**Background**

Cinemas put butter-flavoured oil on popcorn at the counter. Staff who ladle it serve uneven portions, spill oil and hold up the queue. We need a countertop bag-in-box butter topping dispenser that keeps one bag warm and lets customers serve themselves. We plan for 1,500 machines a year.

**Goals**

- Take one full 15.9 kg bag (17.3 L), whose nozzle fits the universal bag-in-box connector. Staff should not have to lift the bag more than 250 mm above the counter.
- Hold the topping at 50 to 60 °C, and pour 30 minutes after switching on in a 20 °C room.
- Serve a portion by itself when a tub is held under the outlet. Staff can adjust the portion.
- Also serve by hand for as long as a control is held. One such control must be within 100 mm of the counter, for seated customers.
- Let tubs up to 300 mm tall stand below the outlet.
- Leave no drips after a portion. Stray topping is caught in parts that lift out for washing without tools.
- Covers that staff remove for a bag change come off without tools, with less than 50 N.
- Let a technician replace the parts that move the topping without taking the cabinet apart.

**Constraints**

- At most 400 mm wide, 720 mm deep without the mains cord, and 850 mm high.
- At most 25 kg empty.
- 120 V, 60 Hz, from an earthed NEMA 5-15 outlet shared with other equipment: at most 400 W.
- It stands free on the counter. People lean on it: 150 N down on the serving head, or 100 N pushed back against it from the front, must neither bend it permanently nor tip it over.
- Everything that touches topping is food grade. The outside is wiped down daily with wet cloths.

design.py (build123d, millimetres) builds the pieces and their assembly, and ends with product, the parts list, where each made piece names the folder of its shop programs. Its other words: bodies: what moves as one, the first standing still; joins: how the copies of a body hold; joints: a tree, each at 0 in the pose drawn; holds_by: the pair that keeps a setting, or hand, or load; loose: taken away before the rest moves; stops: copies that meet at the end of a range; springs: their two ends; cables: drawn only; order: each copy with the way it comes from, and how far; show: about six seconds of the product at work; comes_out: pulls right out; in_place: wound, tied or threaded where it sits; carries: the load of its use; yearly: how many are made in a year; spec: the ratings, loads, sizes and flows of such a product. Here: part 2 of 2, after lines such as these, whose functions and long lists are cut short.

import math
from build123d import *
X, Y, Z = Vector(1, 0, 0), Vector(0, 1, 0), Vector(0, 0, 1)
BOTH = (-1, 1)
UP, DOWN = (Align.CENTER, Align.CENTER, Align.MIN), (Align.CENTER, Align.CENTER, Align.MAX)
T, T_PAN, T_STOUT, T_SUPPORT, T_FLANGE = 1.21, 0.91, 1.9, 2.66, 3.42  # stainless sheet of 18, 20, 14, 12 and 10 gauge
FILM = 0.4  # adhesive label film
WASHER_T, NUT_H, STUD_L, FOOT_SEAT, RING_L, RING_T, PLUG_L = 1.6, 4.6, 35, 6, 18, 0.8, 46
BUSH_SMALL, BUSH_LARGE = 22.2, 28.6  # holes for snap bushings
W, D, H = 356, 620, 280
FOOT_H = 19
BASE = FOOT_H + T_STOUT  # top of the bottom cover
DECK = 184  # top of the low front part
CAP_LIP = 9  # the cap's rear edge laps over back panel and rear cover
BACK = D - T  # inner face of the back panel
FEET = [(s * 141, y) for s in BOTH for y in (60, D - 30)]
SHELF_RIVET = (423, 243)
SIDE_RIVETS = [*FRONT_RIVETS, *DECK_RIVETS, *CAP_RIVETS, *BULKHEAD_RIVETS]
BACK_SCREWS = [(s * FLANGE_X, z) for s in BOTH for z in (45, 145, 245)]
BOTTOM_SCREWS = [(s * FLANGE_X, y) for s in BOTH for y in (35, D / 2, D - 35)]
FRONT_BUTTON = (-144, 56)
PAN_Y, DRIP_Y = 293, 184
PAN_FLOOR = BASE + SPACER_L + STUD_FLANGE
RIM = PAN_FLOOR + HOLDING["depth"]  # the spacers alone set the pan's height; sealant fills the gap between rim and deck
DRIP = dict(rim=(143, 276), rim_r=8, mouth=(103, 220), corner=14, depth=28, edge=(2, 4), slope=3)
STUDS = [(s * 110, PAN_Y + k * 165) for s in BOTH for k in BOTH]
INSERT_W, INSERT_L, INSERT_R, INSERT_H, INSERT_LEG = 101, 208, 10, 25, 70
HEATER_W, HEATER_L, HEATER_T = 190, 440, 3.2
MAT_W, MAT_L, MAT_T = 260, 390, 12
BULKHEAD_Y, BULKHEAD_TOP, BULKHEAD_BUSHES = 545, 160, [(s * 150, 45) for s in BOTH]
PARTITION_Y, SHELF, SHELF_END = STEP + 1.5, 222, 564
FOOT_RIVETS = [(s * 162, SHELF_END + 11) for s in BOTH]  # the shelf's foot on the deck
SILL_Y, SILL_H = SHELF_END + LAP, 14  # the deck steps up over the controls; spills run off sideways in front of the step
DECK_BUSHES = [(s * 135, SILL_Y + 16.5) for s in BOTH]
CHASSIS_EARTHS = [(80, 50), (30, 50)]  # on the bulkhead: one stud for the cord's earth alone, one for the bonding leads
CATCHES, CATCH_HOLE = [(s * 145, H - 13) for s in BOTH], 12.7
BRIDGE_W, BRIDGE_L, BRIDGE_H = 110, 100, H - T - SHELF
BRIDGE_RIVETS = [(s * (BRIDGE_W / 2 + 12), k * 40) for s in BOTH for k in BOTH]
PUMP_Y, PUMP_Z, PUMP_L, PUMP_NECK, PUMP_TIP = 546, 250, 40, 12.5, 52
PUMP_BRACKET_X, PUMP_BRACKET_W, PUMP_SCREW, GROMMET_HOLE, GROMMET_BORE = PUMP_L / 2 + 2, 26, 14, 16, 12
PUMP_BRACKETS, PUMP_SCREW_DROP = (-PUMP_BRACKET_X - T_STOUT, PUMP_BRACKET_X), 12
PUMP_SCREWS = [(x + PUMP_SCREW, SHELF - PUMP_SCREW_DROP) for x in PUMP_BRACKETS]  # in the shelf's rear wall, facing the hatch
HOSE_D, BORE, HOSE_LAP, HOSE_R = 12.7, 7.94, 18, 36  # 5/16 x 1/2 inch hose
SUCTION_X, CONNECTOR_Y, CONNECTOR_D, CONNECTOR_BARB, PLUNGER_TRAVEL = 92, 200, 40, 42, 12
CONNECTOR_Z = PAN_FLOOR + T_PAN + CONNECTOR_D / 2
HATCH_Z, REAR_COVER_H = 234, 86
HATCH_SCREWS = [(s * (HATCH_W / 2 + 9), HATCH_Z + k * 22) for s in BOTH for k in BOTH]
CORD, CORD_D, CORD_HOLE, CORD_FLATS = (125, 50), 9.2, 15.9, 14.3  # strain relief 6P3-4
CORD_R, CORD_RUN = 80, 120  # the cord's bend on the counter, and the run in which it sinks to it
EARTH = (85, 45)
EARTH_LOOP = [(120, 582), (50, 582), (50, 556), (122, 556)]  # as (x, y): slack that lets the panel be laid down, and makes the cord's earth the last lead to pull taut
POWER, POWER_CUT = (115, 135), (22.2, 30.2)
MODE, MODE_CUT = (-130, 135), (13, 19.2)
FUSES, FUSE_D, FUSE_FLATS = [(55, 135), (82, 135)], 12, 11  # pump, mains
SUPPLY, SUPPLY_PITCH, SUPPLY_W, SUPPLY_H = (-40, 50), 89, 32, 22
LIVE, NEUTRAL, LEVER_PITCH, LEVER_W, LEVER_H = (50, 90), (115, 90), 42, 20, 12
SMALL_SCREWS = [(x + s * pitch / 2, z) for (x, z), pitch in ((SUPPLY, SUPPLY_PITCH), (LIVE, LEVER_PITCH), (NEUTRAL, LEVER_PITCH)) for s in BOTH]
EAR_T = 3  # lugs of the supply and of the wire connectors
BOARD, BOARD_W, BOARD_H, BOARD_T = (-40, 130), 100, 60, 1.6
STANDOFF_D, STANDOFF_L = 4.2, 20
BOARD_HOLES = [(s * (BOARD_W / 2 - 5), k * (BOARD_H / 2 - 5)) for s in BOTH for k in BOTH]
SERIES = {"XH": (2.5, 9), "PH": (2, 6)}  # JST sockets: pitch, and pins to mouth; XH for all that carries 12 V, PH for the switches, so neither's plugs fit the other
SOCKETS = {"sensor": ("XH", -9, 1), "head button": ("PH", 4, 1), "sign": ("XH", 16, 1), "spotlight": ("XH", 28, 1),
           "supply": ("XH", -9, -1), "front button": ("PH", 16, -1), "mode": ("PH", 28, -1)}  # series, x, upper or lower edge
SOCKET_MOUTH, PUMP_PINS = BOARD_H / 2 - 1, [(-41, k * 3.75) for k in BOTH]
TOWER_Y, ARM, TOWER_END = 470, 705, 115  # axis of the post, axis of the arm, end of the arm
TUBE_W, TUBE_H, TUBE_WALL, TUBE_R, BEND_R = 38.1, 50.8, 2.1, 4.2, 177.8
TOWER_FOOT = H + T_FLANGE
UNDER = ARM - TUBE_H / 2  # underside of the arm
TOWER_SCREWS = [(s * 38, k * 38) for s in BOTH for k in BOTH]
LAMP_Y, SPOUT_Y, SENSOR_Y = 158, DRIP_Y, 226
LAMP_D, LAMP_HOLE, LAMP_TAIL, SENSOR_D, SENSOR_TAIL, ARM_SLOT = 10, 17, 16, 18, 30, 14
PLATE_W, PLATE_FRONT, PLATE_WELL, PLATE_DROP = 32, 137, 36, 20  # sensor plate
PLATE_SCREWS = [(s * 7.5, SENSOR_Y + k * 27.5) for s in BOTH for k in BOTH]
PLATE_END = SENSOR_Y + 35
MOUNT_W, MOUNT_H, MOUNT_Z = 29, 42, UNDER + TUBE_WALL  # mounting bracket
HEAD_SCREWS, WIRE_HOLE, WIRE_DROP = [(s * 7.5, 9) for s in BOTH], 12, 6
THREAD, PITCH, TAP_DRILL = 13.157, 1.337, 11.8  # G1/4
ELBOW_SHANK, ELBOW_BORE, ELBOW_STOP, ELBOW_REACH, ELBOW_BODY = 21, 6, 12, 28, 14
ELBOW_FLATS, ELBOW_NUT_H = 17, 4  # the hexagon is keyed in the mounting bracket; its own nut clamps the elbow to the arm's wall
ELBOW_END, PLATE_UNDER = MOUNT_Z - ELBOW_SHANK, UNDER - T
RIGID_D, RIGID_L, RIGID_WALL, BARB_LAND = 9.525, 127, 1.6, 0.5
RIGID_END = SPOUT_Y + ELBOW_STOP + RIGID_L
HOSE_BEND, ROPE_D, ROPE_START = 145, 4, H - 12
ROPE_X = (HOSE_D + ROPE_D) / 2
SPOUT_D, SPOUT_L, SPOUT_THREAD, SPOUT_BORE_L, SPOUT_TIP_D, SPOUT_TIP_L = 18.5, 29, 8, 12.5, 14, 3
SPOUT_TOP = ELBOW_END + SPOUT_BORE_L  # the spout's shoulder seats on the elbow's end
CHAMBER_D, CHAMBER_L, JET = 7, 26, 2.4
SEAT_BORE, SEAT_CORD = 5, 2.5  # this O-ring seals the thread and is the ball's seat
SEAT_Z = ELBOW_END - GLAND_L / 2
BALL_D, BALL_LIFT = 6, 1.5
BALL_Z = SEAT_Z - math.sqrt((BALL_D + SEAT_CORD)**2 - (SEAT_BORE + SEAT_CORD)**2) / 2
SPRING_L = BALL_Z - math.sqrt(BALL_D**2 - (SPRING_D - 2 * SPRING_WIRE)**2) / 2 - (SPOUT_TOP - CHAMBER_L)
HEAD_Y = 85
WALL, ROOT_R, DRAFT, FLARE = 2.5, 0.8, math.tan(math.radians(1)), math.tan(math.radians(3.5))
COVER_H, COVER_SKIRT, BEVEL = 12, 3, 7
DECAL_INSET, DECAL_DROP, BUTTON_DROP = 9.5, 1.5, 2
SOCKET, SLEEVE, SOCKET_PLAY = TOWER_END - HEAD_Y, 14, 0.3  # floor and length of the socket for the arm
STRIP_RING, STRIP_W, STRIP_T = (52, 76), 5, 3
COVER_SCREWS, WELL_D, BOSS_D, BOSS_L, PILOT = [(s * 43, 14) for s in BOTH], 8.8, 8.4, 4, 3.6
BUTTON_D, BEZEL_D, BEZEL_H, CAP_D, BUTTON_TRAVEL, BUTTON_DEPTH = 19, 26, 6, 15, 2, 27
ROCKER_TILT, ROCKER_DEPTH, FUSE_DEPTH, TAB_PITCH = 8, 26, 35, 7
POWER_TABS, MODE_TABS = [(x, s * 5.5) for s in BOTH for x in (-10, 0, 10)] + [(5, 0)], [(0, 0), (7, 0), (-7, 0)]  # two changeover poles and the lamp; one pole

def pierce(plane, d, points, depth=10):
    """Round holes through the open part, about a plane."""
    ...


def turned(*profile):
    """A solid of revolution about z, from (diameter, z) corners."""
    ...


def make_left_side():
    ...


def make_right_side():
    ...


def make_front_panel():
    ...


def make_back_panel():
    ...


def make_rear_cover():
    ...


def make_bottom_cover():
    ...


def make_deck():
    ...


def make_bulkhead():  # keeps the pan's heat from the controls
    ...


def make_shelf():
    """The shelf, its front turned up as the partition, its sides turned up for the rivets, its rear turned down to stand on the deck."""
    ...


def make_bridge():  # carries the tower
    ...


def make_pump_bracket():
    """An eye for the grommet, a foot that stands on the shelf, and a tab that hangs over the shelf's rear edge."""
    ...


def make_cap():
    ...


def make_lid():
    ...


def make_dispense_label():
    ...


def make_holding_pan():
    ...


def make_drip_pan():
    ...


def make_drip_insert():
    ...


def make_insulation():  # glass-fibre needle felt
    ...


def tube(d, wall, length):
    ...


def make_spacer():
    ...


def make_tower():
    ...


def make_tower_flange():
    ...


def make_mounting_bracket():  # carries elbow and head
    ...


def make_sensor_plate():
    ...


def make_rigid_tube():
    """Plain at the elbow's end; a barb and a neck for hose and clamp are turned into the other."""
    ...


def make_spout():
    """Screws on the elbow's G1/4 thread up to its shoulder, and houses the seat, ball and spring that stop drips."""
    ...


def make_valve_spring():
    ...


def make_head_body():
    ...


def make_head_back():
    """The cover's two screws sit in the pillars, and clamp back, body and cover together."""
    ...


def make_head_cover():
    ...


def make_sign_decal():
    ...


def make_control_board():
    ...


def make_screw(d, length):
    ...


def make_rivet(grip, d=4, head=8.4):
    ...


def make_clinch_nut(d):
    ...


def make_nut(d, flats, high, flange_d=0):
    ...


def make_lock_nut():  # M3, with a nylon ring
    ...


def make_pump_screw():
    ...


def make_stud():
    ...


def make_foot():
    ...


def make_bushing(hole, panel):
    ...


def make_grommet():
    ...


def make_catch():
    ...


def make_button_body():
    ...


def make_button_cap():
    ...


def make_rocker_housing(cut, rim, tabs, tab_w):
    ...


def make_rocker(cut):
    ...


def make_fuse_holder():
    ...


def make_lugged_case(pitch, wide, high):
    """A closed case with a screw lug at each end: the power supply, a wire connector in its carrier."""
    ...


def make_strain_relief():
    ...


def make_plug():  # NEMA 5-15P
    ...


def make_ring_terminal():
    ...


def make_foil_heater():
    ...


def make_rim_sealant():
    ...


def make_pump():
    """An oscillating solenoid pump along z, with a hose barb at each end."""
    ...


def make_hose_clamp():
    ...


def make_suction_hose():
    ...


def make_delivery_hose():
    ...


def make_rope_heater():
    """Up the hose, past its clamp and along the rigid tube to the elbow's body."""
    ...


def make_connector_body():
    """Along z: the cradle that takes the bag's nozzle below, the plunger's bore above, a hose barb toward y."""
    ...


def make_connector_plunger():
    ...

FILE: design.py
def make_elbow():
    """Compression elbow for 3/8 inch tube; its G1/4 shank points down from the hexagon's seat."""
    rise = ARM - MOUNT_Z
    with BuildPart() as elbow:
        add(Rot(Z=30) * make_nut(ELBOW_BORE, ELBOW_FLATS, 5))
        Cylinder(THREAD / 2, ELBOW_SHANK, align=DOWN)
        with Locations((0, 0, 5)):
            Box(ELBOW_BODY, ELBOW_BODY, rise + ELBOW_BODY / 2 - 5, align=UP)
        with Locations(Plane((0, 0, rise), Z, Y)):
            Cylinder(ELBOW_BODY / 2, ELBOW_REACH, align=UP)
            add(Pos(Z=ELBOW_STOP) * make_nut(RIGID_D, ELBOW_FLATS, ELBOW_REACH - ELBOW_STOP))
            Cylinder(ELBOW_BORE / 2, ELBOW_REACH, align=UP, mode=Mode.SUBTRACT)
        pierce(Plane((0, ELBOW_REACH, rise), z_dir=Y), RIGID_D, [(0, 0)], 2 * (ELBOW_REACH - ELBOW_STOP))
        pierce(Plane.XY, ELBOW_BORE, [(0, 0)], 2 * rise + 8)
    return elbow.part

def make_sensor():  # M18 x 1 barrel, looking along -z
    return turned((0, -11), (14, -11), (SENSOR_D, -9), (SENSOR_D, 0), (22, 0), (22, 5), (SENSOR_D - 1, 5), (SENSOR_D - 1, SENSOR_TAIL - 5), (6, SENSOR_TAIL), (0, SENSOR_TAIL))


def make_spotlight():
    return turned((0, 4), (6, 3.5), (8, 2), (12, 1.5), (12, 0), (LAMP_D, 0), (LAMP_D, -LAMP_TAIL), (0, -LAMP_TAIL))


def make_led_strip():
    """Side-emitting strip, laid in a ring on the front of the head's body."""
    with BuildPart() as strip:
        with BuildSketch():
            RectangleRounded(*(size + 2 * STRIP_W for size in STRIP_RING), 15 + STRIP_W)
            RectangleRounded(*STRIP_RING, 15, mode=Mode.SUBTRACT)
        extrude(amount=STRIP_T)
    return strip.part


def facing(way, x, y, z, across=None):
    """The place of a piece whose own z points along way."""
    return Plane((x, y, z), x_dir=across, z_dir=way).location


HEAD = facing(-Y, 0, HEAD_Y, ARM, X)
HEAD_BUTTON_AT = HEAD * Pos(0, -BUTTON_DROP, COVER_H + FILM)
FRONT_BUTTON_AT = facing(-Y, FRONT_BUTTON[0], -FILM, FRONT_BUTTON[1], X)
POWER_AT, MODE_AT = (facing(Y, x, D, z, Z) for x, z in (POWER, MODE))
FUSES_AT = [facing(Y, x, D, z, X) for x, z in FUSES]
BOARD_AT = facing(Y, BOARD[0], D - STANDOFF_L - BOARD_T, BOARD[1], -X)
CONNECTOR_AT = facing(-X, SUCTION_X, CONNECTOR_Y, CONNECTOR_Z, Z)
PLUG_AT = facing(-X, CORD[0] - CORD_R - PLUG_L, D + CORD_RUN + CORD_R, 13.5, Y) * Rot(0, 180, 0)
EARTHS_AT = [facing(-Y, x, BULKHEAD_Y, z, X) for x, z in CHASSIS_EARTHS] + [facing(Y, EARTH[0], D, EARTH[1], X)]
RINGS_AT = [at * Rot(180, 0, 0) * Pos(Z=T + NUT_H) for at in EARTHS_AT]
INSERT_TOP = H + T_PAN - DRIP["depth"] + INSERT_H

if __name__ == "__main__":
    rivet, long_rivet, bridge_rivet = make_rivet(2 * T), make_rivet(T + T_STOUT), make_rivet(T_STOUT + T_SUPPORT, 4.8, 9.5)
    clinch, big_clinch = make_clinch_nut(4), make_clinch_nut(6)
    screw, short_screw, long_screw, small_screw, board_screw = (make_screw(*size) for size in ((4, 10), (4, 8), (4, 16), (3, 10), (3, 6)))
    tower_screw, tapping_screw, washer, standoff = make_screw(6, 16), make_screw(4.2, 16), tube(12, 2.8, WASHER_T), tube(STANDOFF_D, 0.6, STANDOFF_L)
    flange_nut, small_nut, stud, spacer, foot, mat = make_nut(4, 7, NUT_H, 10), make_lock_nut(), make_stud(), make_spacer(), make_foot(), make_insulation()
    bushing, large_bushing, catch = make_bushing(BUSH_SMALL, T), make_bushing(BUSH_LARGE, T_SUPPORT), make_catch()
    pump_bracket, pump_screw, grommet, hose_clamp, lever = make_pump_bracket(), make_pump_screw(), make_grommet(), make_hose_clamp(), make_lugged_case(LEVER_PITCH, LEVER_W, LEVER_H)
    button, button_cap, button_nut = make_button_body(), make_button_cap(), make_nut(BUTTON_D, 22, 3)
    ring = make_ring_terminal()
    assembly = Compound(children=[
        Location((-W / 2, 0, 0)) * make_left_side(),  # Left side-1
        Location((W / 2, 0, 0)) * make_right_side(),  # Right side-1
        Location((0, 0, 0)) * make_front_panel(),  # Front panel-1
        Location((0, D, 0)) * make_back_panel(),  # Back panel-1
        facing(Y, 0, D, HATCH_Z, X) * make_rear_cover(),  # Rear cover-1
        Location((0, 0, FOOT_H)) * make_bottom_cover(),  # Bottom cover-1
        Location((0, 0, DECK)) * make_deck(),  # Deck-1
        Location((0, BULKHEAD_Y, 0)) * make_bulkhead(),  # Bulkhead-1
        Location((0, 0, SHELF)) * make_shelf(),  # Shelf-1
        Location((0, TOWER_Y, H - T)) * make_bridge(),  # Bridge-1
        Location((0, 0, H)) * make_cap(),  # Cap-1
        Location((0, 0, H)) * make_lid(),  # Lid-1
        Location((0, DRIP_Y, H)) * make_drip_pan(),  # Drip pan-1
        Location((0, DRIP_Y, INSERT_TOP)) * make_drip_insert(),  # Drip insert-1
        Location((0, PAN_Y, RIM)) * make_holding_pan(),  # Holding pan-1
        Location((0, PAN_Y, DECK)) * make_rim_sealant(),  # Rim sealant-1
        Location((0, PAN_Y, PAN_FLOOR)) * make_foil_heater(),  # Foil heater-1
        *[Location((0, PAN_Y, BASE + k * MAT_T), turn) * mat for k, turn in enumerate((180, 0))],  # Insulation
        *[facing(-Z, x, y, PAN_FLOOR) * stud for x, y in STUDS],  # Weld stud
        *[Location((x, y, BASE)) * spacer for x, y in STUDS],  # Spacer
        *[facing(-Z, x, y, FOOT_H) * flange_nut for x, y in STUDS],  # Flange nut
        *[Location((x, y, BASE)) * flange_nut for x, y in FEET],  # Flange nut
        *[at * Pos(Z=z) * flange_nut for z in (-NUT_H, RING_T) for at in RINGS_AT],  # Flange nut
        *[Location((x, y, FOOT_H)) * foot for x, y in FEET],  # Foot
        *[facing(-Z, x, y, FOOT_H - FOOT_SEAT) * long_screw for x, y in FEET],  # Long screw
        *[at * long_screw for at in EARTHS_AT],  # Long screw
        *[facing(s * X, s * W / 2, y, z) * rivet for s in BOTH for y, z in SIDE_RIVETS],  # Rivet
        *[facing(s * X, s * W / 2, *SHELF_RIVET) * long_rivet for s in BOTH],  # Long rivet
        *[Location((x, y, DECK + T_STOUT)) * long_rivet for x, y in FOOT_RIVETS],  # Long rivet
        *[Location((x, TOWER_Y + y, SHELF + T_SUPPORT)) * bridge_rivet for x, y in BRIDGE_RIVETS],  # Bridge rivet
        *[Location((x, y, BASE + T)) * clinch for x, y in BOTTOM_SCREWS],  # Clinch nut
        *[facing(-Y, x, BACK, z) * clinch for x, z in HATCH_SCREWS],  # Clinch nut
        *[facing(-Y, x, SHELF_END - T_STOUT, z) * clinch for x, z in PUMP_SCREWS],  # Clinch nut
        *[Location((x, y, MOUNT_Z + T_SUPPORT)) * clinch for x, y in PLATE_SCREWS],  # Clinch nut
        *[facing(Y, x, TOWER_END + T_SUPPORT, ARM + z) * clinch for x, z in HEAD_SCREWS],  # Clinch nut
        *[facing(-Y, x, BACK - T, z) * clinch for x, z in BACK_SCREWS],  # Clinch nut
        *[facing(-Z, x, y, FOOT_H) * short_screw for x, y in BOTTOM_SCREWS],  # Short screw
        *[facing(Y, x, D + T, z) * short_screw for x, z in HATCH_SCREWS],  # Short screw
        *[facing(Y, x, D, z) * short_screw for x, z in BACK_SCREWS],  # Short screw
        *[facing(Y, x, SHELF_END + T_STOUT, z) * pump_screw for x, z in PUMP_SCREWS],  # Pump screw
        *[facing(-Z, x, y, PLATE_UNDER) * screw for x, y in PLATE_SCREWS],  # Screw
        *[HEAD * Pos(x, y, WALL - SOCKET) * screw for x, y in HEAD_SCREWS],  # Screw
        *[facing(-Y, x, BULKHEAD_Y, z) * bushing for x, z in BULKHEAD_BUSHES],  # Snap bushing
        *[Location((x, y, DECK + SILL_H)) * bushing for x, y in DECK_BUSHES],  # Snap bushing
        facing(-Y, SUCTION_X, PARTITION_Y, PUMP_Z) * make_bushing(BUSH_SMALL, T_STOUT),  # Hose bushing-1
        *[facing(s * X, s * BRIDGE_W / 2, TOWER_Y, PUMP_Z) * large_bushing for s in BOTH],  # Bridge bushing
        facing(-Z, 0, TOWER_Y, H) * make_bushing(BUSH_LARGE, T_FLANGE),  # Tower bushing-1
        *[facing(-Y, x, PARTITION_Y, z) * catch for x, z in CATCHES],  # Magnetic catch

        FRONT_BUTTON_AT * Pos(Z=-FILM) * make_dispense_label(),  # Dispense label-1
        *[at * button for at in (HEAD_BUTTON_AT, FRONT_BUTTON_AT)],  # Push button
        *[at * button_cap for at in (HEAD_BUTTON_AT, FRONT_BUTTON_AT)],  # Button cap
        *[at * Pos(Z=-FILM - t - 3) * button_nut for at, t in ((HEAD_BUTTON_AT, WALL), (FRONT_BUTTON_AT, T))],  # Button nut
        facing(X, 0, PUMP_Y, PUMP_Z, -Z) * make_pump(),  # Pump-1
        *[Location((x, PUMP_Y, SHELF)) * pump_bracket for x in PUMP_BRACKETS],  # Pump bracket
        *[facing(s * X, s * PUMP_BRACKET_X, PUMP_Y, PUMP_Z) * grommet for s in BOTH],  # Grommet
        Location((0, 0, 0)) * make_suction_hose(),  # Suction hose-1
        Location((0, 0, 0)) * make_delivery_hose(),  # Delivery hose-1
        Location((0, 0, 0)) * make_rope_heater(),  # Rope heater-1
        *[facing(X, s * (PUMP_TIP - HOSE_LAP / 2), PUMP_Y, PUMP_Z, -Y) * hose_clamp for s in BOTH],  # Hose clamp
        facing(-Y, 0, RIGID_END - HOSE_LAP / 2, ARM, X) * hose_clamp,  # Hose clamp-3
        facing(-Y, SUCTION_X, CONNECTOR_Y + CONNECTOR_BARB - HOSE_LAP / 2, CONNECTOR_Z, X) * hose_clamp,  # Hose clamp-4
        CONNECTOR_AT * make_connector_body(),  # Bag connector-1
        CONNECTOR_AT * make_connector_plunger(),  # Connector plunger-1
        Location((0, TOWER_Y, H)) * make_tower_flange(),  # Tower flange-1
        Location((0, TOWER_Y, TOWER_FOOT)) * make_tower(),  # Tower-1
        *[Location((x, TOWER_Y + y, TOWER_FOOT)) * washer for x, y in TOWER_SCREWS],  # Washer
        *[Location((x, TOWER_Y + y, TOWER_FOOT + WASHER_T)) * tower_screw for x, y in TOWER_SCREWS],  # Tower screw
        *[facing(-Z, x, TOWER_Y + y, H - T - T_SUPPORT) * big_clinch for x, y in TOWER_SCREWS],  # Tower nut
        Location((0, 0, MOUNT_Z)) * make_mounting_bracket(),  # Mounting bracket-1
        Location((0, 0, UNDER)) * make_sensor_plate(),  # Sensor plate-1
        Location((0, SPOUT_Y, MOUNT_Z)) * make_elbow(),  # Elbow-1
        facing(-Z, 0, SPOUT_Y, PLATE_UNDER, Y) * make_nut(THREAD, ELBOW_FLATS, ELBOW_NUT_H),  # Elbow nut-1
        facing(Y, 0, SPOUT_Y + ELBOW_STOP, ARM) * make_rigid_tube(),  # Rigid tube-1
        Location((0, SPOUT_Y, SPOUT_TOP)) * make_spout(),  # Spout-1
        Location((0, SPOUT_Y, SEAT_Z)) * Torus((SEAT_BORE + SEAT_CORD) / 2, SEAT_CORD / 2),  # Valve seat-1
        Location((0, SPOUT_Y, BALL_Z)) * Sphere(BALL_D / 2),  # Valve ball-1
        Location((0, SPOUT_Y, SPOUT_TOP - CHAMBER_L)) * make_valve_spring(),  # Valve spring-1
        Location((0, SENSOR_Y, UNDER - PLATE_DROP)) * make_sensor(),
        facing(-Z, 0, SENSOR_Y, UNDER - PLATE_DROP - T) * make_nut(SENSOR_D, 24, 4),  # Sensor nut-1
        facing(-Z, 0, LAMP_Y, PLATE_UNDER) * make_spotlight(),  # Spotlight-1
        Location((0, LAMP_Y, UNDER)) * make_nut(LAMP_D, 13, 2.5),  # Spotlight nut-1
        HEAD * make_head_body(),  # Head body-1
        HEAD * make_head_back(),  # Head back-1
        HEAD * make_head_cover(),  # Head cover-1
        HEAD * Pos(Z=COVER_H) * make_sign_decal(),  # Sign decal-1
        HEAD * make_led_strip(),  # LED strip-1
        *[facing(Y, x, HEAD_Y + BOSS_L + 2 * WALL, ARM + z) * tapping_screw for x, z in COVER_SCREWS],  # Tapping screw
        BOARD_AT * make_control_board(),  # Control board-1
        *[BOARD_AT * Pos(x, y, BOARD_T + STANDOFF_L) * Rot(180, 0, 0) * standoff for x, y in BOARD_HOLES],  # Standoff
        *[BOARD_AT * Pos(x, y) * Rot(180, 0, 0) * board_screw for x, y in BOARD_HOLES],  # Board screw
        facing(-Y, SUPPLY[0], BACK, SUPPLY[1], X) * make_lugged_case(SUPPLY_PITCH, SUPPLY_W, SUPPLY_H),  # Power supply-1
        *[facing(-Y, x, BACK, z, X) * lever for x, z in (LIVE, NEUTRAL)],  # Wire connector
        *[facing(Y, x, D, z) * small_screw for x, z in SMALL_SCREWS],  # Small screw
        *[facing(-Y, x, BACK - EAR_T, z, Z) * small_nut for x, z in SMALL_SCREWS],  # Small nut
        POWER_AT * make_rocker_housing(POWER_CUT, (32, 25), POWER_TABS, 6.3),  # Power switch-1
        POWER_AT * make_rocker(POWER_CUT),  # Power rocker-1
        MODE_AT * make_rocker_housing(MODE_CUT, (21, 15), MODE_TABS, 4.8),  # Mode switch-1
        MODE_AT * Rot(0, -ROCKER_TILT, 0) * make_rocker(MODE_CUT),  # Mode rocker-1
        *[at * make_fuse_holder() for at in FUSES_AT],  # Fuse holder
        *[at * Pos(Z=-T - 3) * make_nut(FUSE_D, 15, 3) for at in FUSES_AT],  # Fuse holder nut
        facing(Y, CORD[0], D, CORD[1], X) * make_strain_relief(),  # Strain relief-1
        *[at * ring for at in RINGS_AT],  # Earth terminal
        PLUG_AT * make_plug(),  # Mains plug-1
    ])


def made(folder, material="stainless steel 304", finish="stainless steel", **more):
    return {"folder": folder, "material": material, "finish": finish, **more}


def bought(name, material="stainless steel 304", finish="stainless steel", **more):
    return {"bought": name, "material": material, "finish": finish, **more}


def thread(male, d, pitch, z0, z1):
    return [{"male": male, "d": d, "pitch": pitch, "from": [0, 0, z0], "to": [0, 0, z1]}]


def copies(name, first, last):
    return [f"{name}-{k}" for k in range(first, last + 1)]


def put(what, way, travel=40):
    return {"put": what if isinstance(what, list) else [what], "from": way, "travel": travel}


def on(place, x, y, z):
    return (place * Pos(x, y, z)).position


def wire(d, colour, *corners):
    """A cable along straight runs, rounded at the corners."""
    through, corners = [], [Vector(p) for p in corners]
    for a, b in zip(corners, corners[1:]):
        way = (b - a).normalized()
        cut = way * min(10, (b - a).length / 3)
        through += [["cabinet", a if a is corners[0] else a + cut, way], ["cabinet", b if b is corners[-1] else b - cut, way]]
    return {"d": d, "finish": f"{colour} plastic", "through": through}


def jumper(colour, a, b, y, d=2):
    """A wire between two terminals on the back panel, led out to the plane y."""
    return wire(d, colour, a, (a.X, y, a.Z), (b.X, y, b.Z), b)


def socket(name, pin):
    """A wire's last two corners, at one pin of a socket on the board's edge."""
    series, x, edge = SOCKETS[name]
    return [on(BOARD_AT, x + SERIES[series][0] * pin, edge * (SOCKET_MOUTH + out), BOARD_T + 2) for out in (15, 0)]


def lever_port(at, k):
    return Vector(at[0] + 5 * (k - 2.5), BACK - LEVER_H, at[1])


def power_tab(k):
    return on(POWER_AT, *POWER_TABS[k], -ROCKER_DEPTH)


def down_the_tower(name, pin, lane, *start):
    """A 12 V wire from the arm to its socket on the board, in its lane beside the delivery hose."""
    beside = HOSE_D / 2 + 2.5
    arm = [(-12.5, y, ARM + lane) for y in (max(start[-1][1], LAMP_Y) + 12, PLATE_END)]
    bend = [(-beside - 2, TOWER_Y - BEND_R + (BEND_R + lane) * math.sin(a), ARM - BEND_R + (BEND_R + lane) * math.cos(a)) for a in map(math.radians, range(15, 91, 15))]
    (x, rear), y, z, (lead, end) = DECK_BUSHES[0], TOWER_Y + lane, PUMP_Z + beside, socket(name, pin)
    return wire(1.4, "grey", *start, *arm, *bend, (-beside, y, PUMP_Z + HOSE_R - 6), (-HOSE_R + 6, y, z), (x - lane, y, z), (x - lane, rear, z), (x - lane, rear, lead.Z + lane), lead + Z * lane, end)


def out_of_head(x, z):
    return [(x, y, ARM - WIRE_DROP + z) for y in (TOWER_END - 7, TOWER_END + 10)]


def over_the_shelf(colour, k, start, *end):
    """A mains wire from the shelf down through the deck."""
    x, y = DECK_BUSHES[1][0] + 3 * k - 4.5, DECK_BUSHES[1][1]
    return wire(2, colour, *start, (x, y, Vector(start[-1]).Z), (x, y, DECK - 26), (x, BULKHEAD_Y + 12, DECK - 34), *end)


def to_port(port):
    return (port.X, BULKHEAD_Y + 12, port.Z), port


CORD_END = Vector(CORD[0], D - 22, CORD[1])
PUMP_FUSE, MAINS_FUSE = ([on(at, s * TAB_PITCH / 2, 0, -FUSE_DEPTH) for s in BOTH] for at in FUSES_AT)
BOARD_PINS = [on(BOARD_AT, x, y, BOARD_T + 3) for x, y in PUMP_PINS]
PUMP_TABS = [Vector(s * TAB_PITCH, PUMP_Y + 23, PUMP_Z) for s in BOTH]
CORD_EARTH, BOND, PANEL_EARTH = (on(at, RING_L, 0, 2) for at in RINGS_AT)
SUPPLY_IN, SUPPLY_OUT = (Vector(SUPPLY[0] + s * (SUPPLY_PITCH - 9) / 2, BACK - 15, SUPPLY[1]) for s in (1, -1))
cables = [
    {"d": CORD_D, "finish": "black plastic", "through": [["cabinet", at, way] for at, way in (
        (on(PLUG_AT, 0, 0, PLUG_L), X), ((CORD[0], D + CORD_RUN, CORD_D / 2), -Y), ((CORD[0], D + 10, CORD[1]), -Y), (CORD_END, -Y))]},
    wire(2.5, "green", CORD_END, *[(x, y, BASE + 6) for x, y in EARTH_LOOP], CORD_EARTH + X * 24, CORD_EARTH),  # the cord's earth lands on the riveted frame
    wire(2.5, "green", BOND, BOND + X * 12, BOND + (-20, 25, -16), PANEL_EARTH + (8, -14, -12), PANEL_EARTH + X * 8, PANEL_EARTH),  # bonding strap to the back panel
    jumper("black", CORD_END, MAINS_FUSE[0], D - 52, 2.5),  # live, through the mains fuse
    jumper("black", MAINS_FUSE[1], power_tab(1), D - 42),  # to the power switch's common
    jumper("white", CORD_END, lever_port(NEUTRAL, 4), D - 36, 2.5),
    jumper("black", power_tab(1), power_tab(4), D - 36),  # its second pole, for the pump
    jumper("black", power_tab(0), power_tab(2), D - 46),  # heat and lights are on either way
    jumper("black", power_tab(0), lever_port(LIVE, 4), D - 50),
    jumper("white", power_tab(6), lever_port(NEUTRAL, 5), D - 39),  # the lamp's own tab; the second pole's other throw stays free
    jumper("red", power_tab(5), PUMP_FUSE[1], D - 56),
    wire(2, "red", PUMP_FUSE[0], PUMP_FUSE[0] - Y * 10, BOARD_PINS[0] + (20, -30, 0), BOARD_PINS[0] + X * 20, BOARD_PINS[0]),
    over_the_shelf("red", 0, [PUMP_TABS[0], PUMP_TABS[0] + Y * 20], BOARD_PINS[1] + (24, -40, 14), BOARD_PINS[1] + X * 24, BOARD_PINS[1]),
    over_the_shelf("white", 1, [PUMP_TABS[1], PUMP_TABS[1] + Y * 14], *to_port(lever_port(NEUTRAL, 3))),
    *[over_the_shelf(colour, k, [(ROPE_X, TOWER_Y + s, ROPE_START), (ROPE_X, TOWER_Y + 2 * s, PUMP_Z), (BRIDGE_W / 2 + 12, TOWER_Y + 2 * s, PUMP_Z), (BRIDGE_W / 2 + 18, TOWER_Y + 2 * s, SHELF + 12),
                                 (DECK_BUSHES[1][0], TOWER_Y + 30, SHELF + 12 + 2 * s)], *to_port(lever_port(at, 2))) for colour, k, s, at in (("black", 2, -1, LIVE), ("white", 3, 1, NEUTRAL))],
    *[wire(2, colour, (25, PAN_Y + HEATER_L / 2 - 10 + 3 * s, PAN_FLOOR - 6), (BULKHEAD_BUSHES[1][0] + 2.5 * s, PAN_Y + HEATER_L / 2 - 10 + 3 * s, PAN_FLOOR - 6),
           (BULKHEAD_BUSHES[1][0] + 2.5 * s, BULKHEAD_Y + 18, BULKHEAD_BUSHES[1][1]), *end)
      for colour, s, end in (("black", -1, to_port(lever_port(LIVE, 1))), ("white", 1, to_port(lever_port(NEUTRAL, 1))), ("green", 0, (BOND + (20, 14, 12), BOND + X * 12, BOND)))],
    *[wire(2, colour, SUPPLY_IN + Z * 2 * s, SUPPLY_IN + (20, 0, 2 * s), (LIVE[0] - 22, D - 32, LIVE[1] - 10 + 2 * s), lever_port(at, 0) - Y * 16, lever_port(at, 0)) for colour, s, at in (("black", 1, LIVE), ("white", -1, NEUTRAL))],
    *[cable for s in BOTH for cable in (  # both leads of each 12 V part
        wire(1.4, "grey", SUPPLY_OUT + Z * s, SUPPLY_OUT + (s - 20, 0, s), (SUPPLY_OUT.X + s - 20, SUPPLY_OUT.Y, SUPPLY[1] + 26), *socket("supply", s / 2)),
        wire(1.4, "grey", *[on(FRONT_BUTTON_AT, s * TAB_PITCH / 2, 0, -BUTTON_DEPTH - out) for out in (0, 10)],
             *[(BULKHEAD_BUSHES[0][0] + s, y, BULKHEAD_BUSHES[0][1]) for y in (70, BULKHEAD_Y + 22)],
             (BULKHEAD_BUSHES[0][0] + s, BULKHEAD_Y + 22, BOARD[1] + s), *socket("front button", s / 2)),  # slack, to plug it in while the back panel is open
        wire(1.4, "grey", *[on(MODE_AT, *MODE_TABS[s > 0], -ROCKER_DEPTH - out) for out in (0, 12 + s)], (MODE[0] + 2 * s, D - 38, BOARD[1] - 40), *socket("mode", (s - 1) / 2)),
        down_the_tower("head button", s / 2, 5.25 + 0.75 * s, on(HEAD_BUTTON_AT, s * TAB_PITCH / 2, 0, -BUTTON_DEPTH), *out_of_head(s, 1)),
        down_the_tower("sign", s / 2, 2.25 + 0.75 * s, on(HEAD, 2 * s, -STRIP_RING[1] / 2, STRIP_T / 2), on(HEAD, 2 * s, -18, STRIP_T), *out_of_head(s, -1)),
        down_the_tower("spotlight", s / 2, 0.75 * s - 0.75, *[(2 * s, LAMP_Y, z) for z in (PLATE_UNDER + LAMP_TAIL, ARM - 3 + s)]))],
    *[down_the_tower("sensor", pin, 1.5 * pin - 4.5, *[(1.5 * pin, SENSOR_Y, z) for z in (UNDER - PLATE_DROP + SENSOR_TAIL, ARM - 8)]) for pin in (-1, 0, 1)],
]

HARD = "stainless steel 420"  # clinch parts must be harder than the 304 sheet
BLACK = dict(material="PA6", finish="black plastic")
BUTTON, CONNECTOR = "sealed push button switch, momentary, amber, 19 mm barrel, 12 V 3 A", "universal bag-in-box connector, open bore, 5/16 inch barb"
POWER_SWITCH, MODE_SWITCH = "lit rocker switch, on-off-on, 2-pole, 16 A, 125 V", "rocker switch, changeover, 1-pole, 6 A"
SENSOR, SPOTLIGHT, FUSE_HOLDER = "photoelectric sensor M18, diffuse, 130 mm, NPN open collector, 12 V", "panel LED spotlight 10 mm, white, 12 V 0.3 W", "panel fuse holder with fuse 5 x 20, 1 A for the pump, 5 A for the mains"
HOSE = dict(name="braided food-grade polyurethane hose 5/16 x 1/2 inch, 5 bar at 60 C", material="TPU", finish="white plastic", flexible=True, tube=HOSE_D)

product = {
    "name": "Countertop bag-in-box butter topping dispenser",
    "yearly": 1500,
    "pieces": {
        **{name: made(name.lower().replace(" ", "_")) for name in (
            "Left side", "Right side", "Front panel", "Back panel", "Rear cover", "Bottom cover", "Deck", "Bulkhead", "Shelf", "Bridge", "Cap", "Pump bracket", "Holding pan",
            "Drip pan", "Drip insert", "Spacer", "Mounting bracket", "Sensor plate", "Rigid tube")},
        "Lid": made("lid", "stainless steel 430"),  # a magnetic grade, for the catches
        "Tower": made("tower", finish="polished stainless steel"),
        "Tower flange": made("tower_flange", finish="polished stainless steel"),
        "Spout": made("spout", threads=thread(False, THREAD, PITCH, 0, -SPOUT_THREAD)),
        "Valve spring": made("valve_spring"),
        "Head body": made("head_body", "ABS", "black plastic"),
        "Head back": made("head_back", "ABS", "black plastic"),
        "Head cover": made("head_cover", "PC", "white plastic"),
        "Sign decal": made("sign_decal", "PC", "#1b1917 plastic"),
        "Dispense label": made("dispense_label", "PC", "#2b2b2e plastic"),
        "Insulation": made("insulation", "felt", "white felt"),  # glass-fibre needle felt
        "Control board": made("control_board", "FR4", "green plastic"),
        "Screw": bought("ISO7045 M4x10"), "Short screw": bought("ISO7045 M4x8"), "Long screw": bought("ISO7045 M4x16"),
        "Small screw": bought("ISO7045 M3x10"), "Board screw": bought("ISO7045 M3x6"), "Tower screw": bought("ISO7045 M6x16"),
        "Tapping screw": bought("TAPPING 4.2x16"), "Washer": bought("ISO7089 M6"), "Small nut": bought("ISO10511 M3"),
        "Clinch nut": bought("CLINCH M4", HARD), "Tower nut": bought("CLINCH M6", HARD), "Standoff": bought("STANDOFF M3x20", HARD),
        "Pump screw": bought("serrated hexagon flange screw M4 x 8, stainless", threads=thread(True, 4, 0.7, 0, -8)),
        "Flange nut": bought("serrated flange nut M4, stainless", threads=thread(False, 4, 0.7, 0, NUT_H)),
        "Weld stud": bought("projection weld stud M4 x 35, head 12, stainless", threads=thread(True, 4, 0.7, 2, STUD_L)),

        "Rivet": bought("blind rivet 4 x 6, dome, stainless, grip 1 to 2.5", set=True),
        "Long rivet": bought("blind rivet 4 x 8, dome, stainless, grip 2.5 to 4.5", set=True),
        "Bridge rivet": bought("blind rivet 4.8 x 10, dome, stainless, grip 4 to 6", set=True),
        "Foot": bought("rubber foot 24 x 19 with steel washer, screw hole M4, 14 kg", "rubber", "black rubber"),
        "Snap bushing": bought("snap bushing for a 22.2 mm hole", **BLACK),
        "Hose bushing": bought("snap bushing for a 22.2 mm hole, 1.9 mm panel", **BLACK),
        "Bridge bushing": bought("snap bushing for a 28.6 mm hole, 2.7 mm panel", **BLACK),
        "Tower bushing": bought("snap bushing for a 28.6 mm hole, 3.4 mm panel", **BLACK),
        "Grommet": bought("rubber grommet for a 16 mm hole, 16 x 12, 2 mm panel", "rubber NBR", "black rubber", flexible=True),
        "Magnetic catch": bought("snap-in round magnetic catch 12.7 mm, 10 N", **BLACK),
        "Push button": bought(BUTTON, **BLACK, threads=thread(True, BUTTON_D, 1, 0, -12)),
        "Button cap": bought(BUTTON, "PC", "#e8560f plastic"),
        "Button nut": bought(BUTTON, **BLACK, threads=thread(False, BUTTON_D, 1, 0, 3)),
        "Pump": bought("oscillating solenoid pump with diode and check valves, food grade, 120 V 20 W, 2 bar", "PPSU", "light grey plastic", grams=180),
        "Suction hose": bought(**HOSE), "Delivery hose": bought(**HOSE),
        "Hose clamp": bought("screw hose clamp 11 to 13 mm, stainless"),
        "Bag connector": bought(CONNECTOR, "PP", "grey plastic"), "Connector plunger": bought(CONNECTOR, "PP", "red plastic"),
        "Elbow": bought("bulkhead compression elbow, 3/8 inch tube to G1/4 x 21 male, bore 6, stainless", "stainless steel 316", threads=thread(True, THREAD, PITCH, 0, -ELBOW_SHANK)),
        "Elbow nut": bought("lock nut G1/4, 17 across flats, 4 thick, stainless", threads=thread(False, THREAD, PITCH, 0, ELBOW_NUT_H)),
        "Rim sealant": bought("food-grade RTV silicone sealant, 25 ml", "silicone", "grey rubber"),
        "Valve seat": bought("ORING 5x2.5", "rubber FKM", "black rubber"),
        "Valve ball": bought("stainless ball 6 mm", "stainless steel 316"),
        "Foil heater": bought("self-adhesive foil heater 120 V 300 W with 55 C thermostat, thermal fuse and earth lead", "aluminium", "aluminium", grams=150),
        "Rope heater": bought("rope heater 120 V 8 W with 55 C thermostat and thermal fuse", "silicone", "#b5482a rubber", flexible=True),
        "Photo sensor": bought(SENSOR, **BLACK, threads=thread(True, SENSOR_D, 1, 0, -9)),
        "Sensor nut": bought(SENSOR, **BLACK, threads=thread(False, SENSOR_D, 1, 0, 4)),
        "Spotlight": bought(SPOTLIGHT, **BLACK, threads=thread(True, LAMP_D, 0.75, 0, -LAMP_TAIL)),
        "Spotlight nut": bought(SPOTLIGHT, **BLACK, threads=thread(False, LAMP_D, 0.75, 0, 2.5)),
        "LED strip": bought("side-emitting LED strip, white, self-adhesive, 12 V 1.5 W", "silicone", "white plastic", flexible=True),
        "Power supply": bought("potted power supply 120 V to 12 V, 12 W", "PC V0", "white plastic", grams=90),
        "Wire connector": bought("lever wire connector, 6-way, 32 A, in a screw-on carrier", "PC V0", "orange plastic"),
        "Power switch": bought(POWER_SWITCH, **BLACK), "Power rocker": bought(POWER_SWITCH, "PC", "green plastic"),
        "Mode switch": bought(MODE_SWITCH, **BLACK), "Mode rocker": bought(MODE_SWITCH, **BLACK),
        "Fuse holder": bought(FUSE_HOLDER, **BLACK, threads=thread(True, FUSE_D, 1, 0, -10)),
        "Fuse holder nut": bought(FUSE_HOLDER, **BLACK, threads=thread(False, FUSE_D, 1, 0, 3)),
        "Strain relief": bought("snap-in strain relief 6P3-4, cord grip for 9.2 mm", **BLACK),
        "Earth terminal": bought("earth ring terminal, M4, 14 AWG", "copper", "tin"),
        "Mains plug": bought("moulded mains plug NEMA 5-15P on a 14/3 cord, 125 V 15 A", "PVC", "black plastic"),
    },
    "bodies": {"cabinet": [], "lid": ["Lid-1"], "drip pan": ["Drip pan-1"], "insert": ["Drip insert-1"], "head button": ["Button cap-1"], "front button": ["Button cap-2"],
               "ball": ["Valve ball-1"], "plunger": ["Connector plunger-1"], "power rocker": ["Power rocker-1"], "mode rocker": ["Mode rocker-1"]},
    "joins": [
        ["Tower-1", "Tower flange-1", "weld"],  # TIG fillet
        *[[stud, "Holding pan-1", "weld"] for stud in copies("Weld stud", 1, 4)],  # projection welded
        *[[nut, sheet, "press"] for sheet, nuts in (
            ("Left side-1", copies("Clinch nut", 1, 3) + copies("Clinch nut", 19, 21)), ("Right side-1", copies("Clinch nut", 4, 6) + copies("Clinch nut", 22, 24)),
            ("Back panel-1", copies("Clinch nut", 7, 10) + copies("Standoff", 1, 4)),
            ("Shelf-1", copies("Clinch nut", 11, 12)), ("Mounting bracket-1", copies("Clinch nut", 13, 18)), ("Bridge-1", copies("Tower nut", 1, 4))) for nut in nuts],
        *[[part, sheet, "snap"] for sheet, parts in (
            ("Bulkhead-1", copies("Snap bushing", 1, 2)), ("Deck-1", copies("Snap bushing", 3, 4)), ("Shelf-1", ["Hose bushing-1", *copies("Magnetic catch", 1, 2)]),
            ("Bridge-1", copies("Bridge bushing", 1, 2)), ("Tower flange-1", ["Tower bushing-1"]), ("Back panel-1", ["Power switch-1", "Mode switch-1", "Strain relief-1"]),
            ("Pump bracket-1", ["Grommet-1"]), ("Pump bracket-2", ["Grommet-2"])) for part in parts],
        *[["Pump-1", grommet, "press"] for grommet in copies("Grommet", 1, 2)],
        *[[clamp, hose, "clamp"] for clamp, hose in zip(copies("Hose clamp", 1, 4), ["Delivery hose-1", "Suction hose-1"] * 2)],
        ["Delivery hose-1", "Pump-1", "press"], ["Delivery hose-1", "Rigid tube-1", "press"], ["Suction hose-1", "Pump-1", "press"], ["Suction hose-1", "Bag connector-1", "press"],  # stretched over the barbs
        ["Rigid tube-1", "Elbow-1", "crimp"],  # the elbow's nut swages its ferrule onto the tube
        ["Rope heater-1", "Delivery hose-1", "glue"], ["Rope heater-1", "Rigid tube-1", "glue"],  # wrapped on with adhesive foil tape
        ["Rim sealant-1", "Deck-1", "glue"], ["Rim sealant-1", "Holding pan-1", "glue"],
        ["Foil heater-1", "Holding pan-1", "glue"], ["LED strip-1", "Head body-1", "glue"], ["Sign decal-1", "Head cover-1", "glue"], ["Dispense label-1", "Front panel-1", "glue"],
    ],
    "joints": [
        {"name": "lid lift", "type": "slide", "on": "cabinet", "moves": "lid", "at": [0, DRIP_Y, H], "axis": [0, -0.8, 0.6], "range": [0, 250], "loose": True,
         "holds_by": ["Magnetic catch-1", "Lid-1"]},  # two magnets hold it; it is lifted freely, off them and out from under the arm
        {"name": "drip pan lift", "type": "slide", "on": "lid", "moves": "drip pan", "at": [0, DRIP_Y, H], "axis": Z, "range": [0, 60], "comes_out": True},
        {"name": "insert lift", "type": "slide", "on": "drip pan", "moves": "insert", "at": [0, DRIP_Y, H], "axis": Z, "range": [0, 60], "comes_out": True},
        *[{"name": name, "type": "slide", "on": "cabinet", "moves": name, "at": at.position, "axis": Y, "range": [0, BUTTON_TRAVEL]}
          for name, at in (("head button", HEAD_BUTTON_AT), ("front button", FRONT_BUTTON_AT))],
        {"name": "valve", "type": "slide", "on": "cabinet", "moves": "ball", "at": [0, SPOUT_Y, BALL_Z], "axis": -Z, "range": [0, BALL_LIFT], "holds_by": "load"},
        {"name": "plunger", "type": "slide", "on": "cabinet", "moves": "plunger", "at": CONNECTOR_AT.position, "axis": -X, "range": [0, PLUNGER_TRAVEL], "holds_by": ["Bag connector-1", "Connector plunger-1"]},
        {"name": "power", "type": "hinge", "on": "cabinet", "moves": "power rocker", "at": POWER_AT.position, "axis": X, "range": [-ROCKER_TILT, ROCKER_TILT], "holds_by": ["Power switch-1", "Power rocker-1"]},
        {"name": "mode", "type": "hinge", "on": "cabinet", "moves": "mode rocker", "at": MODE_AT.position, "axis": X, "range": [0, 2 * ROCKER_TILT], "holds_by": ["Mode switch-1", "Mode rocker-1"]},
    ],
    "stops": [{"joint": "valve", "at": 0, "between": ["Valve ball-1", "Valve seat-1"]}],
    "springs": [{"copy": "Valve spring-1", "from": ["cabinet", [0, SPOUT_Y, SPOUT_TOP - CHAMBER_L]], "to": ["ball", [0, SPOUT_Y, SPOUT_TOP - CHAMBER_L + SPRING_L]]}],
    "cables": cables,
    "order": [
        {"group": "left", "steps": [{"put": ["Left side-1"]}, put(copies("Clinch nut", 1, 3), Z), put(copies("Clinch nut", 19, 21), -Y)]},
        {"group": "right", "steps": [{"put": ["Right side-1"]}, put(copies("Clinch nut", 4, 6), Z), put(copies("Clinch nut", 22, 24), -Y)]},
        {"group": "pan", "steps": [{"put": ["Holding pan-1"]}, put(copies("Weld stud", 1, 4), -Z), put("Foil heater-1", -Z), put(copies("Spacer", 1, 4), -Z), put("Insulation-2", -Z), put("Insulation-1", -Z)]},
        {"group": "bottom", "steps": [{"put": ["Bottom cover-1"]}, put(copies("Foot", 1, 4), -Z), put(copies("Long screw", 1, 4), -Z), put(copies("Flange nut", 5, 8), Z)]},
        {"group": "pump left", "steps": [{"put": ["Pump bracket-1"]}, put("Grommet-1", -X)]},
        {"group": "pump right", "steps": [{"put": ["Pump bracket-2"]}, put("Grommet-2", -X)]},
        {"group": "pump", "steps": [{"put": ["Pump-1"]}, put("@pump left", -X), put("@pump right", X)]},
        {"group": "bridge", "steps": [{"put": ["Bridge-1"]}, put(copies("Tower nut", 1, 4), -Z), put("Bridge bushing-1", -X), put("Bridge bushing-2", X)]},
        {"group": "shelf", "steps": [{"put": ["Shelf-1"]}, put(["Hose bushing-1", *copies("Magnetic catch", 1, 2), *copies("Clinch nut", 11, 12)], -Y), put("@bridge", Z, 70), put(copies("Bridge rivet", 1, 4), Z)]},
        {"group": "back", "steps": [  # the board is flashed before it is fitted
            {"put": ["Back panel-1"]}, put(copies("Clinch nut", 7, 10), -Y), put(copies("Standoff", 1, 4), Y),
            put(["Power switch-1", "Power rocker-1"], Y), put(["Mode switch-1", "Mode rocker-1"], Y), put(["Fuse holder-1", "Fuse holder-2", "Strain relief-1", "Long screw-7"], Y, 50),
            put(["Fuse holder nut-1", "Fuse holder nut-2", "Flange nut-11"], -Y), put("Earth terminal-3", -Y), put("Flange nut-14", -Y),
            put(["Power supply-1", "Wire connector-1", "Wire connector-2", "Control board-1"], -Y), put(copies("Small screw", 1, 6), Y), put(copies("Small nut", 1, 6) + copies("Board screw", 1, 4), -Y)]},
        {"group": "line", "steps": [  # made up and leak-tested on the bench
            {"put": ["Elbow-1"]}, put("Rigid tube-1", Y), put("Hose clamp-3", Y), put("Delivery hose-1", Y), {"put": ["Rope heater-1"], "in_place": "tied"}]},
        {"group": "mount", "steps": [{"put": ["Mounting bracket-1"]}, put(copies("Clinch nut", 13, 16), Z), put(copies("Clinch nut", 17, 18), Y), put("@line", Z)]},
        {"group": "eye", "steps": [{"put": ["Sensor plate-1"]}, put("Photo sensor-1", Z), put(["Sensor nut-1", "Spotlight-1"], -Z), put("Spotlight nut-1", Z)]},
        {"group": "sign", "steps": [{"put": ["Head cover-1"]}, put("Sign decal-1", -Y), put(["Push button-1", "Button cap-1"], -Y), put("Button nut-1", Y)]},
        {"group": "nozzle", "steps": [{"put": ["Spout-1"]}, put("Valve spring-1", Z), put("Valve ball-1", Z), put("Valve seat-1", Z)]},
        {"group": "tower", "steps": [  # hose and rope are fed down the loose tower ahead of the mounting bracket
            {"put": ["Tower-1"]}, put("Tower flange-1", -Z), put("@mount", -Y, 220), put("Tower bushing-1", -Z), put("@eye", -Z), put("Elbow nut-1", -Z), put(copies("Screw", 1, 4), -Z), put("@nozzle", -Z),
            put("Head back-1", -Y, 70), put("Head body-1", -Y, 80), put("LED strip-1", -Y), put(copies("Screw", 5, 6), -Y), put("@sign", -Y), put(copies("Tapping screw", 1, 2), Y, 80)]},
        {"group": "front", "steps": [{"put": ["Front panel-1"]}, put("Dispense label-1", -Y), put(["Push button-2", "Button cap-2"], -Y), put("Button nut-2", Y)]},
        {"group": "bulkhead", "steps": [{"put": ["Bulkhead-1"]}, put(copies("Snap bushing", 1, 2) + copies("Long screw", 5, 6), -Y), put(copies("Flange nut", 9, 10), Y)]},
        {"put": ["Deck-1"]}, put(copies("Snap bushing", 3, 4), Z), put("@left", -X), put("@right", X), put(copies("Rivet", 3, 5), -X), put(copies("Rivet", 12, 14), X),
        put("@bulkhead", -Y, D), put("@front", -Y), put(copies("Rivet", 1, 2) + copies("Rivet", 8, 9), -X), put(copies("Rivet", 10, 11) + copies("Rivet", 17, 18), X),
        put("@bottom", -Z), put(copies("Short screw", 1, 6), -Z), put("@pan", Z, 200), put(copies("Flange nut", 1, 4), -Z), {"put": ["Rim sealant-1"], "in_place": "poured"},
        put("@shelf", Z, 120), put("Long rivet-1", -X), put("Long rivet-2", X), put(copies("Long rivet", 3, 4), Z),
        put("Cap-1", Z), put(copies("Rivet", 6, 7), -X), put(copies("Rivet", 15, 16), X),
        put("@tower", Z), put(copies("Washer", 1, 4), Z), put(copies("Tower screw", 1, 4), Z),  # the hose's tail is guided through the bridge from its open end, before the pump is in
        put("@pump", Y, 100), put(copies("Pump screw", 1, 2), Y), put("Hose clamp-1", -X, HOSE_LAP), put("Hose clamp-2", X),
        put(["Bag connector-1", "Connector plunger-1"], Z, 150), put("Hose clamp-4", Y), {"put": ["Suction hose-1"], "in_place": "threaded"},  # each clamp is slid over its hose first
        put(copies("Earth terminal", 1, 2), Y), put(copies("Flange nut", 12, 13), Y),
        {"put": ["@back"], "path": [-Z * CAP_LIP, Y * 60]}, put(copies("Short screw", 11, 16), Y), put("Mains plug-1", Y),  # the plug comes on its cord, with the strain relief
        {"put": ["Rear cover-1"], "path": [-Z * CAP_LIP, Y * 40]}, put(copies("Short screw", 7, 10), Y),
        put("Lid-1", Z, 120), put("Drip pan-1", Z), put("Drip insert-1", Z),
    ],
    "show": [
        {"move": {"power": -ROCKER_TILT}, "seconds": 0.3}, {"light": True, "seconds": 0.5},
        {"move": {"head button": BUTTON_TRAVEL, "valve": BALL_LIFT}, "seconds": 0.6}, {"move": {"head button": 0, "valve": 0}, "seconds": 0.4},
        {"move": {"front button": BUTTON_TRAVEL, "valve": BALL_LIFT}, "seconds": 0.6}, {"move": {"front button": 0, "valve": 0}, "seconds": 0.4},
        {"move": {"insert lift": 50, "drip pan lift": 50}, "seconds": 1}, {"move": {"lid lift": 250}, "seconds": 1.2}, {"move": {"lid lift": 0, "drip pan lift": 0, "insert lift": 0}, "seconds": 1.4},
    ],
    "carries": [{"on": ["Holding pan-1"], "newtons": 156}],  # a full bag
    "spec": {"volts": 120, "watts": 350, "size": [None, None, 769], "hot": {"Foil heater-1": 70, "Rope heater-1": 55},
             "loads": [{"on": "Head cover-1", "newtons": 100, "way": Y}, {"on": "Head body-1", "newtons": 150, "way": -Z}, {"in": "Spout-1", "bar": 2}],
             "flows": [{"of": "vegetable oil", "bar": 2, "in": on(CONNECTOR_AT, 0, 0, -15), "out": [0, SPOUT_Y, SPOUT_TOP - SPOUT_L + 1],
                        "open": {"valve": BALL_LIFT}, "shut": {"valve": 0}, "bore": 2}]},
}
